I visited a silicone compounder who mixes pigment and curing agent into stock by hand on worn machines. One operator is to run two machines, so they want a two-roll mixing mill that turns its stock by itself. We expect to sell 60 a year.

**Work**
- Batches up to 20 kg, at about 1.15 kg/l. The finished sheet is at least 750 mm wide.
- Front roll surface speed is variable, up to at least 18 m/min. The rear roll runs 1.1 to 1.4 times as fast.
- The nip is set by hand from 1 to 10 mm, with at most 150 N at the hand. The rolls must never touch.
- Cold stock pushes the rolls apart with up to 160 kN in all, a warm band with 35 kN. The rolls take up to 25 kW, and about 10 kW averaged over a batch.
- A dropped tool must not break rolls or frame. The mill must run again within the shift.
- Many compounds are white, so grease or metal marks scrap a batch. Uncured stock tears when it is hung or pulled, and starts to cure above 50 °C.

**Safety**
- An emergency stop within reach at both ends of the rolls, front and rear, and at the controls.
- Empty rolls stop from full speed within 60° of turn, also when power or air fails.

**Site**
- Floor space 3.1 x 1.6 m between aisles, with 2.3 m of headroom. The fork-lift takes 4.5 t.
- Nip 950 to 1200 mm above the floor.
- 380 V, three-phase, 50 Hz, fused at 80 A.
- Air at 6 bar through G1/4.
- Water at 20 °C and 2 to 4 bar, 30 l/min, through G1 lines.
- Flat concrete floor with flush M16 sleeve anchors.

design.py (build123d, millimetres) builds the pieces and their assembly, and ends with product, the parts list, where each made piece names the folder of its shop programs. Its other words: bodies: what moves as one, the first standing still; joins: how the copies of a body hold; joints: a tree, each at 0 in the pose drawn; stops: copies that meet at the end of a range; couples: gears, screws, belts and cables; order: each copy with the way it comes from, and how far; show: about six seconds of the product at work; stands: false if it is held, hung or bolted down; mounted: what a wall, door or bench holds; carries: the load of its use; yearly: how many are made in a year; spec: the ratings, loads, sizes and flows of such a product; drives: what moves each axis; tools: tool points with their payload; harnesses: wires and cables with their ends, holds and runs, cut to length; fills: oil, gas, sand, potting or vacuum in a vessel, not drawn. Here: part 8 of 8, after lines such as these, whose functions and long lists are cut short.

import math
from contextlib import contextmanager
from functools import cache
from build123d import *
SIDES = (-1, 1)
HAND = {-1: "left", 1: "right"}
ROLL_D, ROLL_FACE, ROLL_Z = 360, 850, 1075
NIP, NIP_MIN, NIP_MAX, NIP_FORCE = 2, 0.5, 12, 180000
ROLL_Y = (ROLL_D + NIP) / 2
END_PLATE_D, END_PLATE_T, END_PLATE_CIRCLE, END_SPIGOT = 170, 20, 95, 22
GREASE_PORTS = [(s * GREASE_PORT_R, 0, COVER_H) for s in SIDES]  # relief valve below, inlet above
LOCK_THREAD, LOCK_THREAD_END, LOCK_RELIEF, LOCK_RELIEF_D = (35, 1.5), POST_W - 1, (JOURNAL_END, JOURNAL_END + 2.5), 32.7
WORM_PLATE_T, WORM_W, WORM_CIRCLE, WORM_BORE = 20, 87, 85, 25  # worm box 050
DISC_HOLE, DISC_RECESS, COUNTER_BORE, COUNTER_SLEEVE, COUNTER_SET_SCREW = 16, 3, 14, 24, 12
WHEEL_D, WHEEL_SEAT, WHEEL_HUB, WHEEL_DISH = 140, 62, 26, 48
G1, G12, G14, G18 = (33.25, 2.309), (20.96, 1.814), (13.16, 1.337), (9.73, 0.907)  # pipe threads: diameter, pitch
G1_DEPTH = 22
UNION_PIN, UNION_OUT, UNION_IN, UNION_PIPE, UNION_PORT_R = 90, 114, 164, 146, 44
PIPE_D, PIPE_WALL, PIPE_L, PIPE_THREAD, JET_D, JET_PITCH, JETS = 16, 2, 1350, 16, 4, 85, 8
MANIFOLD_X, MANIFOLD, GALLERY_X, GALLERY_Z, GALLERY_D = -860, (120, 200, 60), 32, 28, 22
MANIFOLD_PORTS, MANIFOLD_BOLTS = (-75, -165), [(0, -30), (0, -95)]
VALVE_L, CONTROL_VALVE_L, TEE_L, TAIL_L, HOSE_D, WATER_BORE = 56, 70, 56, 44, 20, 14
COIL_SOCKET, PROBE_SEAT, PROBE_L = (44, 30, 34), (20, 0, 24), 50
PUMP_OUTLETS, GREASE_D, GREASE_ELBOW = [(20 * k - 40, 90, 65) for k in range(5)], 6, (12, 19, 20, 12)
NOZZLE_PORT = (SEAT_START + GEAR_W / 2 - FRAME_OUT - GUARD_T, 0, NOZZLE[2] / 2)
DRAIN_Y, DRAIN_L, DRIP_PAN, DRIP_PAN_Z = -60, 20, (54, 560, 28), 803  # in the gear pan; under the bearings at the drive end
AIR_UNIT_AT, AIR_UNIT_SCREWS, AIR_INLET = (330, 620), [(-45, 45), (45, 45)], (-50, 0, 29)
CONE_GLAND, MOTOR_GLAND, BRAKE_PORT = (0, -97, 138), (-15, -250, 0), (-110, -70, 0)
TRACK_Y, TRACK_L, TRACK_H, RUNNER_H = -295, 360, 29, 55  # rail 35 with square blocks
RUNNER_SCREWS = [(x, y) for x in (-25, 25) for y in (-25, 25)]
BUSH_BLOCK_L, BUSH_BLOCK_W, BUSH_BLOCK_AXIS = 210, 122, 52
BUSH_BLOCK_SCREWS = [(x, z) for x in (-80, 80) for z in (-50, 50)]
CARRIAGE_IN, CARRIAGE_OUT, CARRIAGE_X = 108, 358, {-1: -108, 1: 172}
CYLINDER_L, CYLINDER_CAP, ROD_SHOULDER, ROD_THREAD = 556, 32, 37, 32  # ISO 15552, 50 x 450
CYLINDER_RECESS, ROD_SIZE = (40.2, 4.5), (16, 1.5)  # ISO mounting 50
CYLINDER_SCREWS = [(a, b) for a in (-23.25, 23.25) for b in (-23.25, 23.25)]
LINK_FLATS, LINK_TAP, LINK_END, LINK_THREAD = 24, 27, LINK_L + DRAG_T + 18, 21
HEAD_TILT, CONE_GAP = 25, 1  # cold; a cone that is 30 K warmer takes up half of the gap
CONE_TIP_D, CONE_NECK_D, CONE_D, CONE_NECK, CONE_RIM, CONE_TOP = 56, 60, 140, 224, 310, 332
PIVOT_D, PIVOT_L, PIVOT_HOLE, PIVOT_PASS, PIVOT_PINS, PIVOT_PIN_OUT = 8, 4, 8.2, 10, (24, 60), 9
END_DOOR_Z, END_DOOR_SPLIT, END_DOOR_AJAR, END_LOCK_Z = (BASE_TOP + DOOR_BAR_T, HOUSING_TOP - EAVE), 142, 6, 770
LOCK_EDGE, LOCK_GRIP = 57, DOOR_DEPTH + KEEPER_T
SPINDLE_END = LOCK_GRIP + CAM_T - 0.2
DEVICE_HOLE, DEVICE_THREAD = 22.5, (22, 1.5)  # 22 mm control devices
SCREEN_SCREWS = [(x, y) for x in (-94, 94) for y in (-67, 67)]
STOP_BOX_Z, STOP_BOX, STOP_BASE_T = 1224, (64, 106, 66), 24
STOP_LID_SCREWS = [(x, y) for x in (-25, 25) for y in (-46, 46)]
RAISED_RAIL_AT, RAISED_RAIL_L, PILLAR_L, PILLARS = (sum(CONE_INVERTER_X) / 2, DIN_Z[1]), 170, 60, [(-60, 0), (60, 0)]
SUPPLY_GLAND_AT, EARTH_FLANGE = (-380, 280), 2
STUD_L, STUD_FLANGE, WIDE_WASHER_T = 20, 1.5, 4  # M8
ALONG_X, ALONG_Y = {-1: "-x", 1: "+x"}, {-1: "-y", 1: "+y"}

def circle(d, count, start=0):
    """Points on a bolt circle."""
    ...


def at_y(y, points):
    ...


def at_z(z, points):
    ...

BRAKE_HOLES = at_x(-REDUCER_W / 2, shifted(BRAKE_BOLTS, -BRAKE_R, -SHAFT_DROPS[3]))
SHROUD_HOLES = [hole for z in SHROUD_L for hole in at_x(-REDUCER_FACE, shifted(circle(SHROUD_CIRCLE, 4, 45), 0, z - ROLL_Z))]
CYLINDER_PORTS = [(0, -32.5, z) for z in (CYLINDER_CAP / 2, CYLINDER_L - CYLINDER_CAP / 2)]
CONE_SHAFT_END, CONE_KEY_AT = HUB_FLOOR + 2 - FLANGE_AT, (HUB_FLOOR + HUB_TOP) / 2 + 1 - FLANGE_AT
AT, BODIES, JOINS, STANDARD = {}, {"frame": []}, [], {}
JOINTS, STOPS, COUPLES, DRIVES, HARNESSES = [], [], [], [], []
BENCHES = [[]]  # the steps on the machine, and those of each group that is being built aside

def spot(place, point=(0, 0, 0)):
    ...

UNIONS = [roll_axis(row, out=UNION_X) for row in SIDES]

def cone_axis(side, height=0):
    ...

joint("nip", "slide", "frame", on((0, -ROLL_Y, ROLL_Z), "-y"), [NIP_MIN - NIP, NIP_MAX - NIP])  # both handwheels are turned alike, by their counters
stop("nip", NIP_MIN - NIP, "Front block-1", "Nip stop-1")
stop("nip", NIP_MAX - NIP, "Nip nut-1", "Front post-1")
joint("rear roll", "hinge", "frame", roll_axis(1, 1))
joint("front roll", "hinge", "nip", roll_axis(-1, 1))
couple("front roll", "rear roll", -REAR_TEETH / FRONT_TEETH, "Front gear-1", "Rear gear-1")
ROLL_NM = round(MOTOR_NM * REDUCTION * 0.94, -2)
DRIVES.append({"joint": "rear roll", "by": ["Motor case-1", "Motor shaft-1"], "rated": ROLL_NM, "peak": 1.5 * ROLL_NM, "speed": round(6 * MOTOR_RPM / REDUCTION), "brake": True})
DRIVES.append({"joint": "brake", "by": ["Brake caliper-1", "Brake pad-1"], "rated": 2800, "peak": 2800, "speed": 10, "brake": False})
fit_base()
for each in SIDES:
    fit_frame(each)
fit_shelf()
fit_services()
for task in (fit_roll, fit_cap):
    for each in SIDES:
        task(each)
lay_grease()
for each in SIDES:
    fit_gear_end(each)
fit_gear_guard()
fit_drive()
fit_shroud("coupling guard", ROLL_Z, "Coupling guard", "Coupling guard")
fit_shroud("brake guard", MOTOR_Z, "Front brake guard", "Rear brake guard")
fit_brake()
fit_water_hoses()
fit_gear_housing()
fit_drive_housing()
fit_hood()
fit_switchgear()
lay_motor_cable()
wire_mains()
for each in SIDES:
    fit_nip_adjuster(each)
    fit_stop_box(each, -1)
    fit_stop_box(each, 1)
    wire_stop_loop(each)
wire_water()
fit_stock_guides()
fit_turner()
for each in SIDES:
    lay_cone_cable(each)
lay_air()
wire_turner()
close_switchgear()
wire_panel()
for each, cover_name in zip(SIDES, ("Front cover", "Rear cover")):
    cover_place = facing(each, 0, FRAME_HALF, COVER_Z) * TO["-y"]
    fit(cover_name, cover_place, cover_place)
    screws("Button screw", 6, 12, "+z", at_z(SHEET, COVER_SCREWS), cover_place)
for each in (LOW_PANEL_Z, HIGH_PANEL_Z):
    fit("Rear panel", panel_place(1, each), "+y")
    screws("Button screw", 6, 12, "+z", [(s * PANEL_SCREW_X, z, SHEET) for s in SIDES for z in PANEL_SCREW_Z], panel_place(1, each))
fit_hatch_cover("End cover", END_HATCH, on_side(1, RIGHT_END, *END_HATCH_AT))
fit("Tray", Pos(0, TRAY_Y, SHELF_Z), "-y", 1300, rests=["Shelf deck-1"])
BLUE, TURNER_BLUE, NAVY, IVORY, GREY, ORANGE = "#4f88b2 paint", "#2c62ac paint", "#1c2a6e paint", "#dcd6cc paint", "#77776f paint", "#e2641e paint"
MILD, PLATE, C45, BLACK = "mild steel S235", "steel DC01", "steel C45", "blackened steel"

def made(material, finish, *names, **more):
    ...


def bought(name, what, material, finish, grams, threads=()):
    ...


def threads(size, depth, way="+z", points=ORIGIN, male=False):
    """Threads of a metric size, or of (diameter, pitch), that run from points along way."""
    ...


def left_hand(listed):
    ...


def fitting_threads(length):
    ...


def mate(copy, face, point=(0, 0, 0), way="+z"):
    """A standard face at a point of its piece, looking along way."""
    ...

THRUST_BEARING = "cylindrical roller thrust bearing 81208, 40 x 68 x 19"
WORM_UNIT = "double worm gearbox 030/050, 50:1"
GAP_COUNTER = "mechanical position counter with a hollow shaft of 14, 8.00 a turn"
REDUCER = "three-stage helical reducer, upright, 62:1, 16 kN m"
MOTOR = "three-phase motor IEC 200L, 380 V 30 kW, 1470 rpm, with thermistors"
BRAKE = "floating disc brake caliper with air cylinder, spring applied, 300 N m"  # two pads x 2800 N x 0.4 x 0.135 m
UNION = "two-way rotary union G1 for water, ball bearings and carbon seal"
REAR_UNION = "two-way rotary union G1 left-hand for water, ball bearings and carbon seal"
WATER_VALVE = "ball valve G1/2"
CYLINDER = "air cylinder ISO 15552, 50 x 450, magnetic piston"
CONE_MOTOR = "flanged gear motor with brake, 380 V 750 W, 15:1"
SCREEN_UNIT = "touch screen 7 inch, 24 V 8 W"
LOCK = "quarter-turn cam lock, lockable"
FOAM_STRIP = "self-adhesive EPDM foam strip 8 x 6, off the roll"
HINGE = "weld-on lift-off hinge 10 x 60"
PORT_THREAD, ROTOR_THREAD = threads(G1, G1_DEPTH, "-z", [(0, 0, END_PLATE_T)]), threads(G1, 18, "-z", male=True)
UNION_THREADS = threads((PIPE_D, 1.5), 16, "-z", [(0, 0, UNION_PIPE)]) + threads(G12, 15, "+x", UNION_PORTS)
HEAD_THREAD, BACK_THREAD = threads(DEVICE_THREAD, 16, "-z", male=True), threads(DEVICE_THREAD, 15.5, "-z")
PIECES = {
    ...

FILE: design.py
    # Nip adjusters
    **made("alloy steel 42CrMo4", "steel", "Nip screw", threads=threads(LOCK_THREAD, LOCK_THREAD_END - LOCK_RELIEF[1], "-z", [(0, 0, LOCK_THREAD_END)], True)),
    **made("bronze CuSn12", "bronze", "Nip nut"),
    **made("cast iron", "cast iron", "Breaker ring"),
    **made(C45, BLACK, "Breaker cup"),
    **made(PLATE, BLACK, "Breaker cover"),
    "Dowel 12x100": {"bought": "ISO2338 12x100"},
    **made(MILD, BLUE, "Worm plate", "Brake spacer"),
    **made("aluminium 6061-T6", "aluminium", "Counter disc"),
    **bought("Thrust housing ring", THRUST_BEARING, "bearing steel 100Cr6", "steel", 170),
    **bought("Thrust shaft ring", THRUST_BEARING, "bearing steel 100Cr6", "steel", 100),
    **bought("Nip locknut", "self-locking locknut KM7, M35 x 1.5", C45, "steel", 60, threads((35, 1.5), 8)),
    **bought("Worm case", WORM_UNIT, "aluminium A380", NAVY, 2900, [t for s in SIDES for t in threads(8, 16, ALONG_Y[-s], at_y(s * WORM_W / 2, circle(WORM_CIRCLE, 4, 45)))]),
    **bought("Worm output", WORM_UNIT, "bronze CuSn12", "bronze", 1100),
    **bought("Worm middle shaft", WORM_UNIT, C45, "steel", 550),
    **bought("Worm input", WORM_UNIT, C45, "steel", 150, threads(8, 14, "+z", [(0, 0, WHEEL_SEAT + WHEEL_HUB - 1)], True)),
    **bought("Handwheel", "three-spoke handwheel 140 with handle, keyed bore 11", "aluminium A356", "chrome", 480),
    **bought("Gap counter", GAP_COUNTER, "PA6", "black plastic", 70),
    **bought("Counter sleeve", GAP_COUNTER, C45, BLACK, 60, threads(4, 5, "-x", [(COUNTER_SLEEVE / 2, 0, COUNTER_SET_SCREW)])),
    # Main drive
    **bought("Motor case", MOTOR, "cast iron", GREY, 175000),
    **bought("Motor shaft", MOTOR, C45, "steel", 60000),
    **bought("Reducer case", REDUCER, "cast iron", GREY, 290000, threads(12, 24, "+x", BRAKE_HOLES) + threads(8, 16, "+x", SHROUD_HOLES)),
    **bought("Reducer output", REDUCER, "alloy steel 42CrMo4", "steel", 140000),
    **bought("Reducer third shaft", REDUCER, "alloy steel 42CrMo4", "steel", 60000),
    **bought("Reducer second shaft", REDUCER, "alloy steel 42CrMo4", "steel", 23000),
    **bought("Reducer input", REDUCER, "alloy steel 42CrMo4", "steel", 7000),
    **bought("Gear coupling roll half", "half of a gear coupling 20 kN m, keyed bore 130", C45, BLACK, 36000),
    **bought("Gear coupling reducer half", "half of a gear coupling 20 kN m, keyed bore 120", C45, BLACK, 38000),
    **bought("Coupling pin half", "pin and bush coupling 200, pin half, keyed bore 55", "cast iron", BLACK, 11000),
    **bought("Coupling disc half", "pin and bush coupling 200, half with brake disc 315, keyed bore 42", "cast iron", "steel", 16000),
    **bought("Brake caliper", BRAKE, "ductile iron", "red paint", 8500, threads(G14, 12, "+y", [BRAKE_PORT])),
    **bought("Fixed brake pad", BRAKE, C45, "dark grey paint", 100),
    **made("stainless steel 303", "stainless steel", "Brake sleeve"),
    **bought("Quick exhaust valve", "quick exhaust valve G1/4 with silencer, push-in 8", "aluminium 6061-T6", "aluminium", 60, threads(G14, 9, "-z", male=True)),
    **bought("Brake pad", BRAKE, C45, "dark grey paint", 250),
    # Inner guards
    **made(PLATE, ORANGE, "Gear guard rim", "Gear guard face", "Inspection cover", "Coupling guard", "Front brake guard", "Rear brake guard", "Guard end", "Guard collar"),
    # Water, grease and air
    **made(PLATE, "zinc steel", "Union stay"),
    **made("stainless steel 304", "stainless steel", "Spray pipe", threads=threads((PIPE_D, 1.5), PIPE_THREAD, "-z", male=True)),
    **made("stainless steel 304", "stainless steel", "Spray pipe plug"),
    **made("bronze CuSn12", "bronze", "Pipe steady"),
    **made(MILD, "zinc steel", "Grease nozzle", threads=threads(G18, 10, "-z", [NOZZLE_PORT])),
    **bought("Grease elbow", "elbow G1/8 for a grease hose of 6", "brass CW617N", "brass", 18, threads(G18, GREASE_D + 1, "-z", male=True)),
    **bought("Grease relief valve", "grease relief valve G1/8, opens at 0.2 bar", "brass C360", "brass", 9, threads(G18, 7, "-z", male=True)),
    **bought("Drain socket", "weld-on half socket G1", MILD, BLUE, 65, threads(G1, DRAIN_L)),
    **bought("Drain plug", "screw plug DIN 910 G1", MILD, "zinc steel", 200, threads(G1, 16, "-z", male=True)),
    **bought("Grease nipple", "grease nipple DIN 71412 A, M6", "free-cutting steel 11SMnPb30", "zinc steel", 3, threads(6, 5.5, "-z", male=True)),
    **made("stainless steel 304", "stainless steel", "Water manifold",
           threads=threads(G12, 16, "-z", [(s * GALLERY_X, y, MANIFOLD[2]) for s in SIDES for y in MANIFOLD_PORTS]) + threads(G1, G1_DEPTH, "-y", [(s * GALLERY_X, 0, GALLERY_Z) for s in SIDES])),
    **bought("Union rotor", UNION, "stainless steel 304", "stainless steel", 950, ROTOR_THREAD),
    **bought("Union housing", UNION, "brass CW617N", "brass", 3000, UNION_THREADS),
    **bought("Rear union rotor", REAR_UNION, "stainless steel 304", "stainless steel", 950, left_hand(ROTOR_THREAD)),
    **bought("Rear union housing", REAR_UNION, "brass CW617N", "brass", 3000, UNION_THREADS),
    **bought("Water valve body", WATER_VALVE, "brass CW617N", "brass", 190, fitting_threads(VALVE_L)),
    **bought("Water valve lever", WATER_VALVE, "stainless steel 304", "red paint", 60),
    **bought("Water control valve", "proportional solenoid valve G1/2 for water, with a bypass of 2 mm, 24 V 8 W", "brass CW617N", "brass", 520, fitting_threads(CONTROL_VALVE_L)),
    **bought("Sensor tee", "tee G1/2 with a G1/4 branch", "brass CW617N", "brass", 170, fitting_threads(TEE_L) + threads(G14, 12, "-x", [PROBE_SEAT])),
    **bought("Temperature sensor", "Pt100 temperature sensor G1/4, 24 V, 4 to 20 mA", "stainless steel 316", "stainless steel", 60, threads(G14, 10, "-z", male=True)),
    **bought("Water box", "distribution box with four M12 sockets and a cable, IP67", "PBT-GF30", "dark grey plastic", 110),
    **bought("Hose end", "swivel hose end G1/2 with ferrule, for a 13 hose", "brass CW617N", "brass", 150, threads(G12, 13, "-z", male=True)),
    **bought("Grease pump", "grease pump 24 V 30 W, 2 litres, with five-way divider", "aluminium A380", "dark grey paint", 5500),
    **bought("Air service unit", "lockable dump valve and filter regulator G1/4, 6 bar", "aluminium A380", "light grey paint", 650, threads(G14, 12, "+x", [AIR_INLET])),
    **bought("Air valve block", "air valve block G1/4, two 5/3 and one 3/2 solenoid valves, 24 V 3 W, with pressure switch", "aluminium 6061-T6", "aluminium", 900),
    **bought("Speed valve", "speed control elbow G1/4, push-in 8", "brass C360", "brass", 45, threads(G14, 9, "-z", male=True)),
    **bought("Air elbow", "air hose elbow on a G1/4 stud", "brass C360", "brass", 250, threads(G14, 9, "-z", male=True)),
    # Stock turner and guides
    **made(MILD, TURNER_BLUE, "Left upright", "Right upright", "Upright shoe", "Upright rib", "Hose tube", "Turner strap", "Carriage plate", "Drag lug", "Head bracket", "Motor adapter"),
    **made(C45, TURNER_BLUE, "Cone hub"),
    **made("hardened shaft steel", "chrome", "Guide shaft"),
    **made(C45, "zinc steel", "Tie bar", "Hub washer", "Guide bar"),
    **made(C45, "zinc steel", "Rod link", threads=threads(ROD_SIZE, LINK_TAP) + threads(12, LINK_THREAD, "-z", [(0, 0, LINK_END)], True)),
    **made("acetal (POM)", "#e6e2d8 plastic", "Cone", "Stock guide"),
    **made(MILD, "#2b2b2b paint", "Guide foot", "Guide post", "Guide hanger"),
    **bought("Turner rail", "profile rail 35 x 360", "bearing steel 100Cr6", "steel", 2300),
    **bought("Rail block", "square runner block 35", "bearing steel 100Cr6", BLACK, 1450, threads(8, 14, "-z", at_z(RUNNER_H, RUNNER_SCREWS))),
    **bought("Bush block", "long linear ball bush block for a 50 shaft", "aluminium 6061-T6", "aluminium", 6200, threads(10, 22, "-y", at_y(BUSH_BLOCK_AXIS, BUSH_BLOCK_SCREWS))),
    **bought("Carriage buffer", "buffer ring 72 x 17 for a 50 shaft, polyurethane", "rubber PU", "black rubber", 45),
    **bought("Cylinder body", CYLINDER, "aluminium 6063-T6", "#55625c paint", 2600, threads(8, 16, "+z", at_z(0, CYLINDER_SCREWS)) + threads(G14, 12.5, "+y", CYLINDER_PORTS)),
    **bought("Cylinder rod", CYLINDER, C45, "chrome", 1550, threads((16, 1.5), ROD_THREAD, "+z", [(0, 0, CYLINDER_L + ROD_SHOULDER)], True)),
    **bought("Hose grommet", "slit multi-hole grommet 24, for two hoses of 8 and one cable", "rubber NBR", "black rubber", 4),
    "Rod nut": {"bought": "ISO4035 M16x1.5"},
    **bought("Cone motor case", CONE_MOTOR, "aluminium A380", GREY, 19000),
    **bought("Cone motor shaft", CONE_MOTOR, C45, "steel", 900, threads(10, 22, "+z", [(0, 0, CONE_SHAFT_END)])),
    **bought("Clamp lever", "clamp lever M10 x 45", "zinc", "black paint", 130, threads(10, 45, male=True)),
    # Housings and doors
    **made(PLATE, BLUE, "Gear housing front", "Gear housing rear", "Gear housing roof", "Front end door", "Rear end door", "Gear pan", "Drip pan", "Base floor"),
    **made(PLATE, BLUE, "Drive housing wall", "Drive housing end", "End cover", "Front panel", "Rear panel"),
    **made(PLATE, BLUE, "Hood front", "Hood rear", "Hood end", "Hood roof", "Roof stiffener", "Switchgear box", "Switchgear box side", "Cable riser", "Switchgear door"),
    **made(MILD, BLUE, "End door sill", "End door head", "Mullion", "Housing angle", "Panel jamb", "Pivot bar"),
    **made(PLATE, BLUE, "Gutter stile", "Gutter rail"),
    **made(PLATE, IVORY, "Front cover", "Rear cover"),
    **made(PLATE, "#a3a294 paint", "Screen door", "Screen door rim"),
    **made("aluminium 5052-H32", "black paint", "Legend plate"),
    **made("galvanised steel DX51D", "zinc steel", "Mounting plate"),
    **bought("Pivot screw", "shoulder screw 8 x 4, M6", "bolt steel 23MnB4", "zinc steel", 9, threads(6, 10, "-z", male=True)),
    **{f"Dowel {PIVOT_D}x{length}": {"bought": f"ISO2338 {PIVOT_D}x{length}"} for length in PIVOT_PINS},
    **bought("Door seal", FOAM_STRIP, "foam", "black rubber", 18),
    **bought("Screen door seal", FOAM_STRIP, "foam", "black rubber", 12),
    **bought("Earth stud", "flanged weld stud M8 x 18", MILD, "steel", 10, threads(8, STUD_L - EARTH_FLANGE, "+z", [(0, 0, EARTH_FLANGE)], True)),
    **bought("Weld stud", "weld stud M8 x 20 with a flat head", MILD, "steel", 10, threads(8, STUD_L - STUD_FLANGE, "+z", [(0, 0, STUD_FLANGE)], True)),
    **bought("Weld nut", "hexagon weld nut DIN 929 M8", MILD, "steel", 6, threads(8, 6.5)),
    **bought("Wide washer", "heavy washer DIN 6340, 8.4 x 23 x 4", C45, BLACK, 11),
    **bought("Hinge pin half", HINGE, MILD, BLUE, 22),
    **bought("Hinge socket half", HINGE + ", socket", MILD, "#a3a294 paint", 13),
    **bought("Lock body", LOCK, "zinc", "chrome", 90, threads(DEVICE_THREAD, LOCK_GRIP - 0.2, "-z", male=True)),
    **bought("Lock handle", LOCK, "zinc", "chrome", 60, threads(5, 12, "+z", [(0, 0, -SPINDLE_END)])),
    **bought("Lock cam", "ramped lock cam 45", MILD, "zinc steel", 22),
    **bought("Panel nut", "panel nut M22 x 1.5", "brass C360", "zinc steel", 10, threads(DEVICE_THREAD, 5)),
    # Controls
    **bought("Door switch", "non-contact door interlock switch, two channels, 24 V", "PBT-GF30", "red plastic", 60),
    **bought("Door magnet", "coded magnet for the door interlock", "PBT-GF30", "red plastic", 45),
    **bought("Reed switch", "reed switch 24 V with lead and tie rod clip", "PA6", "black plastic", 15),
    **bought("Green button", "push button head 22 mm, green", "PC", "#1f7a55 plastic", 15, HEAD_THREAD),
    **bought("Red button", "push button head 22 mm, red", "PC", "#b02a35 plastic", 15, HEAD_THREAD),
    **bought("Emergency stop", "emergency stop head 22 mm, latching mushroom 40", "PC", "#d8323c plastic", 35, HEAD_THREAD),
    **bought("Selector", "selector head 22 mm", "PC", "black plastic", 20, HEAD_THREAD),
    **bought("Key switch", "key switch head 22 mm", "zinc", "chrome", 60, HEAD_THREAD),
    **bought("Buzzer", "flashing buzzer 24 V 1 W", "PC", "#f0bc14 plastic", 50, HEAD_THREAD),
    **bought("Beacon", "low amber beacon 24 V 3 W", "PC", "#ecd45a plastic", 120, HEAD_THREAD),
    **bought("Button bezel", "bezel for a 22 mm head", "zinc", "chrome", 8),
    **bought("Contact block", "contact block with holder for a 22 mm head, 24 V 3 A", "PA6-GF30", "dark grey plastic", 30, BACK_THREAD),
    **bought("Stop contact block", "contact block with holder for a 22 mm head, two forced-opening contacts, 24 V 3 A", "PA6-GF30", "dark grey plastic", 40, BACK_THREAD),
    **bought("Touch screen", SCREEN_UNIT, "ABS", "#b4b4aa plastic", 520, threads(4, 7, "+z", at_z(0, SCREEN_SCREWS))),
    **bought("Touch glass", SCREEN_UNIT, "glass", "#3c4044 plastic", 60),
    **bought("Load meter", "panel meter 0 to 10 V, 24 V 2 W", "ABS", "#4a4a48 plastic", 160),
    **bought("Stop box base", "two-hole button box, base", "ABS", "black plastic", 60, threads(4, 12, "-z", at_z(STOP_BASE_T, STOP_LID_SCREWS))),
    **bought("Stop box lid", "two-hole button box, lid", "ABS", "#f5b01c plastic", 80),
    **bought("Stop conduit", "flexible conduit hose 14", "rubber CR", "black rubber", 10),
    # Switchgear
    "Standoff": {"bought": "STANDOFF M6x20"},
    **bought("DIN rail", "DIN rail 35 x 7.5 x 420", "galvanised steel DX51D", "zinc steel", 145),
    **bought("Raised rail", "DIN rail 35 x 7.5 x 170", "galvanised steel DX51D", "zinc steel", 60),
    **bought("Rail pillar", "hexagon pillar M5 x 60, male and female", "free-cutting steel 11SMnPb30", "zinc steel", 40, threads(5, 8, "-z", male=True) + threads(5, 12, "-z", [(0, 0, PILLAR_L)])),
    **bought("Wiring duct", "slotted wiring duct 30 x 60 x 330", "PVC", "grey plastic", 85),
    **bought("Riser duct", "slotted wiring duct 30 x 60 x 412", "PVC", "grey plastic", 100),
    **bought("Wiring duct cover", "duct cover 30 x 330", "PVC", "grey plastic", 30),
    **bought("Riser duct cover", "duct cover 30 x 412", "PVC", "grey plastic", 35),
    **bought("Isolator handle", "lockable isolator handle", "PA6", "red plastic", 80, HEAD_THREAD),
    **bought("Isolator", "main isolator switch, three poles, 400 V 100 A", "PA6-GF30", "dark grey plastic", 420, BACK_THREAD),
    **bought("Main breaker", "circuit breaker, three poles with control taps, 400 V 80 A", "PA6-GF30", "light grey plastic", 900),
    **bought("Main contactor", "contactor 400 V 80 A, coil 24 V, with a mirror and a closing auxiliary contact", "PA6-GF30", "dark grey plastic", 1400),
    **bought("Circuit breaker", "circuit breaker, three poles, 400 V 6 A", "PA6-GF30", "white plastic", 330),
    **bought("Power supply", "power supply 380 V to 24 V 6 A", "aluminium 5052-H32", "aluminium", 650),
    **bought("Controller", "programmable controller 24 V, 24 inputs, 16 outputs", "ABS", "dark grey plastic", 550),
    **bought("Temperature controller", "PID temperature controller 24 V, two loops, RS-485", "ABS", "dark grey plastic", 120),
    **bought("Safety relay", "safety relay 24 V, two channels, monitored reset, four safety contacts and a signal contact", "PA6-GF30", "yellow plastic", 320),
    **bought("Cone inverter", "inverter 380 V 0.75 kW, fan-cooled heat sink, two-channel safe torque off, brake output", "ABS", "dark grey plastic", 1100),
    **bought("Main inverter", "inverter 380 V 30 kW, flange mounted with its fan-cooled heat sink outside, two-channel safe torque off", "ABS", "dark grey plastic", 16000),
    **bought("Control terminals", "terminal blocks, 13 x 2.5 mm2, the first with a fuse of 1 A, the last for earth", "PA6", "grey plastic", 145),
    **bought("Side terminals", "terminal blocks, 8 x 2.5 mm2, the first with a fuse of 1 A", "PA6", "grey plastic", 90),
    **bought("Short terminals", "terminal blocks, 6 x 2.5 mm2, the first with a fuse of 1 A", "PA6", "grey plastic", 65),
    **bought("End clamp", "end clamp for a DIN rail 35", "PA6", "black plastic", 8),
    **bought("Earth terminals", "earth terminal block, 4 x 35 mm2 and 7 x 6 mm2", "PA6", "green plastic", 360),
    **bought("Filter fan", "filter fan 24 V 26 W, 230 m3/h", "ABS", "light grey plastic", 1200),
    **bought("Outlet filter", "outlet filter 252, IP54", "ABS", "light grey plastic", 450),
    **bought("Hood fan", "axial wall fan 250, 380 V 110 W, 1600 m3/h, with thermal cut-out", PLATE, "black paint", 3200),
    **bought("Tie mount", "cable tie mount, adhesive or screwed", "PA6", "black plastic", 2),
    **bought("Large gland", "cable gland M40 x 1.5", "PA6", "black plastic", 60, threads((40, 1.5), 10, "-z", male=True)),
    **bought("Small gland", "cable gland M20 x 1.5", "PA6", "black plastic", 12, threads((20, 1.5), 10, "-z", male=True)),
    **bought("Large gland nut", "gland locknut M40 x 1.5", "PA6", "black plastic", 8, threads((40, 1.5), 6)),
    **bought("Small gland nut", "gland locknut M20 x 1.5", "PA6", "black plastic", 2, threads((20, 1.5), 5)),
    **{name: {"bought": what, **({"material": C45, "finish": "steel"} if name.startswith("Key") else {})} for name, what in STANDARD.items()},
    "Cap screw M6x20": {"bought": "ISO4762 M6x20", "finish": BLACK},  # in the cone hubs
    "Cap screw M8x50": {"bought": "ISO4762 M8x50", "finish": "stainless steel"},  # on the cone motors and the shoes
    **{name: {"bought": STANDARD[name], "finish": TURNER_BLUE} for name in ("Hex bolt M16x45", "Washer M16")},  # painted with the uprights
}

product = {
    "name": "Two-roll silicone mixing mill 360 x 850 with stock turner",
    "yearly": 60,
    "pieces": PIECES,
    "bodies": BODIES,
    "joins": JOINS,  # screws in tapped metal are set in thread locker, and pipe threads in sealant
    "joints": JOINTS,
    "stops": STOPS,
    "couples": COUPLES,
    "drives": DRIVES,
    "tools": [{"on": "Front roll-1", "at": [0, -ROLL_Y, ROLL_Z + ROLL_D / 2], "payload_kg": 25},
              *[{"on": f"Cone-{n}", "at": spot(cone_axis(s, ROLL_D / 2 + CONE_GAP)), "payload_kg": 5} for n, s in enumerate(SIDES, 1)]],
    "stands": False,
    "mounted": [f"Foot plate-{n + 1}" for n in range(len(AT["Foot plate"]))],  # shimmed level and anchored M16, or the drive's torque would twist the base
    "carries": [{"on": ["Tray-1"], "newtons": 250}],
    "fills": [{"in": "Reducer case-1", "of": "mineral oil", "litres": 20}],
    # Supply, 380 V three-phase, 60 A at full load: gland in the right end, isolator, main breaker of 80 A, main contactor and main inverter, on 25 mm2.
    #   Main motor, 57 A: main inverter, 4 x 25 screened, with a pair for the thermistors.
    #   Cone motors with brakes, 2 A each: a 6 A breaker and an inverter each, 6 x 0.75 screened.
    #   Hood fan, 0.3 A: the third 6 A breaker. The three breakers hang on a tap of 6 mm2, under 1 m long in its duct (EN 60204-1, 7.2.8).
    #   Base, drive housing, hood, both electric doors, valve block, hood fan, inverters and motors are earthed, each by a wire of its own.
    # Control, 24 V 6 A, on 0.75 mm2, signals in the switchgear box on 0.5: the third 6 A breaker and the power supply.
    #   Buttons, sensors and reed switches outside the box get their 24 V through a 1 A fuse in each terminal strip.
    #   Six emergency stops and two door switches: a closed loop of two channels into the safety relay, which resets only through the contactor's back contact.
    #   Its four contacts drop, each on its own wire, the contactor, the two torque-off channels of all inverters, and the controller's outputs.
    #   The brake valve is fed through the controller and the contactor in series, so that either shuts the brake.
    #   Buttons, selector, key switch, four reed switches, the air pressure switch and the healthy contacts of relay and inverters: controller inputs.
    #   When one of those contacts opens, the controller drops all run commands and waits for a new start.
    #   A Pt100 in each roll's return and a proportional valve in its supply: water box, temperature controller, set from the screen.
    #   Cylinder valves, brake valve, grease pump, buzzer and beacon: controller outputs. Fans, screen and meter are always on.
    # Air, 6 bar: service unit, valve block, both cylinders and the brake, hose 8. Water, 4 bar: manifold, ball and control valves, unions, hose 13.
    "harnesses": HARNESSES,
    "order": BENCHES[0],
    "show": [{"move": {"rear end door": -END_DOOR_AJAR}, "seconds": 0.5},
             {"move": {"rear end door lock": -90, "nip": 4}, "seconds": 1},
             {"move": {"rear roll": 355, "left cone": 1395, "right cone": -1395, **{f"{HAND[s]} carriage": CARRIAGE_OUT - abs(CARRIAGE_X[s]) for s in SIDES}}, "seconds": 2.5, "steady": True},
             {"move": {"rear roll": 710, "left cone": 2790, "right cone": -2790, **{f"{HAND[s]} carriage": CARRIAGE_IN - abs(CARRIAGE_X[s]) for s in SIDES}}, "seconds": 2.5, "steady": True}],
    "spec": {
        "grams": 3700000,
        "size": [2765, 1390, 2056],
        "volts": 380,
        "watts": 32000,
        "mates": [*[mate("Water manifold-1", "G1 port", (s * GALLERY_X, 0, GALLERY_Z), "+y") for s in SIDES],
                  mate("Roll end plate-1", "G1 port", (0, 0, END_PLATE_T)),
                  mate("Outer cover-1", "G1/8 port", GREASE_PORTS[1]),
                  ["Left upright-1", "ISO mounting 50"], ["Right upright-1", "ISO mounting 50"], ["Frame cap-1", "rail bed 35"], ["Upright shoe-1", "square block 35 table"],
                  ["Nip screw-1", "keyed shaft 25"], ["Cone hub-1", "keyed hub 28"], ["Screen door-1", "22 hole"]],
        "work": [{"drive": "left handwheel", "by": "hand", "out": "nip", "travel": NIP_MAX - NIP_MIN, "newtons": 20000},  # a side, against a warm band: 63 N m at the worm box; the screw at rest holds the bite of cold stock
                 *[{"drive": f"{hand} carriage", "by": "fluid", "out": f"{hand} carriage", "travel": CARRIAGE_OUT - CARRIAGE_IN, "newtons": 500, "rated": 990} for hand in HAND.values()]],
        "loads": [*[{"on": f"{name} roll-1", "newtons": NIP_FORCE, "way": [0, s, 0], "at": [0, s * NIP / 2, ROLL_Z]} for s, name in zip(SIDES, ("Front", "Rear"))],
                  {"joint": "rear roll", "newton_metres": ROLL_NM},
                  {"on": "Cone-1", "newtons": 500, "way": [-1, 0, 0], "at": spot(cone_axis(-1, CONE_NECK))},
                  {"in": "Front roll-1", "bar": 4}, {"in": "Water manifold-1", "bar": 4}],
        "flows": [{"of": "water", "bar": 4, "in": spot(union, (8 - UNION_PORT_R, 0, UNION_IN)), "out": spot(union, (8 - UNION_PORT_R, 0, UNION_OUT)), "bore": 4} for union in UNIONS],
    },
}
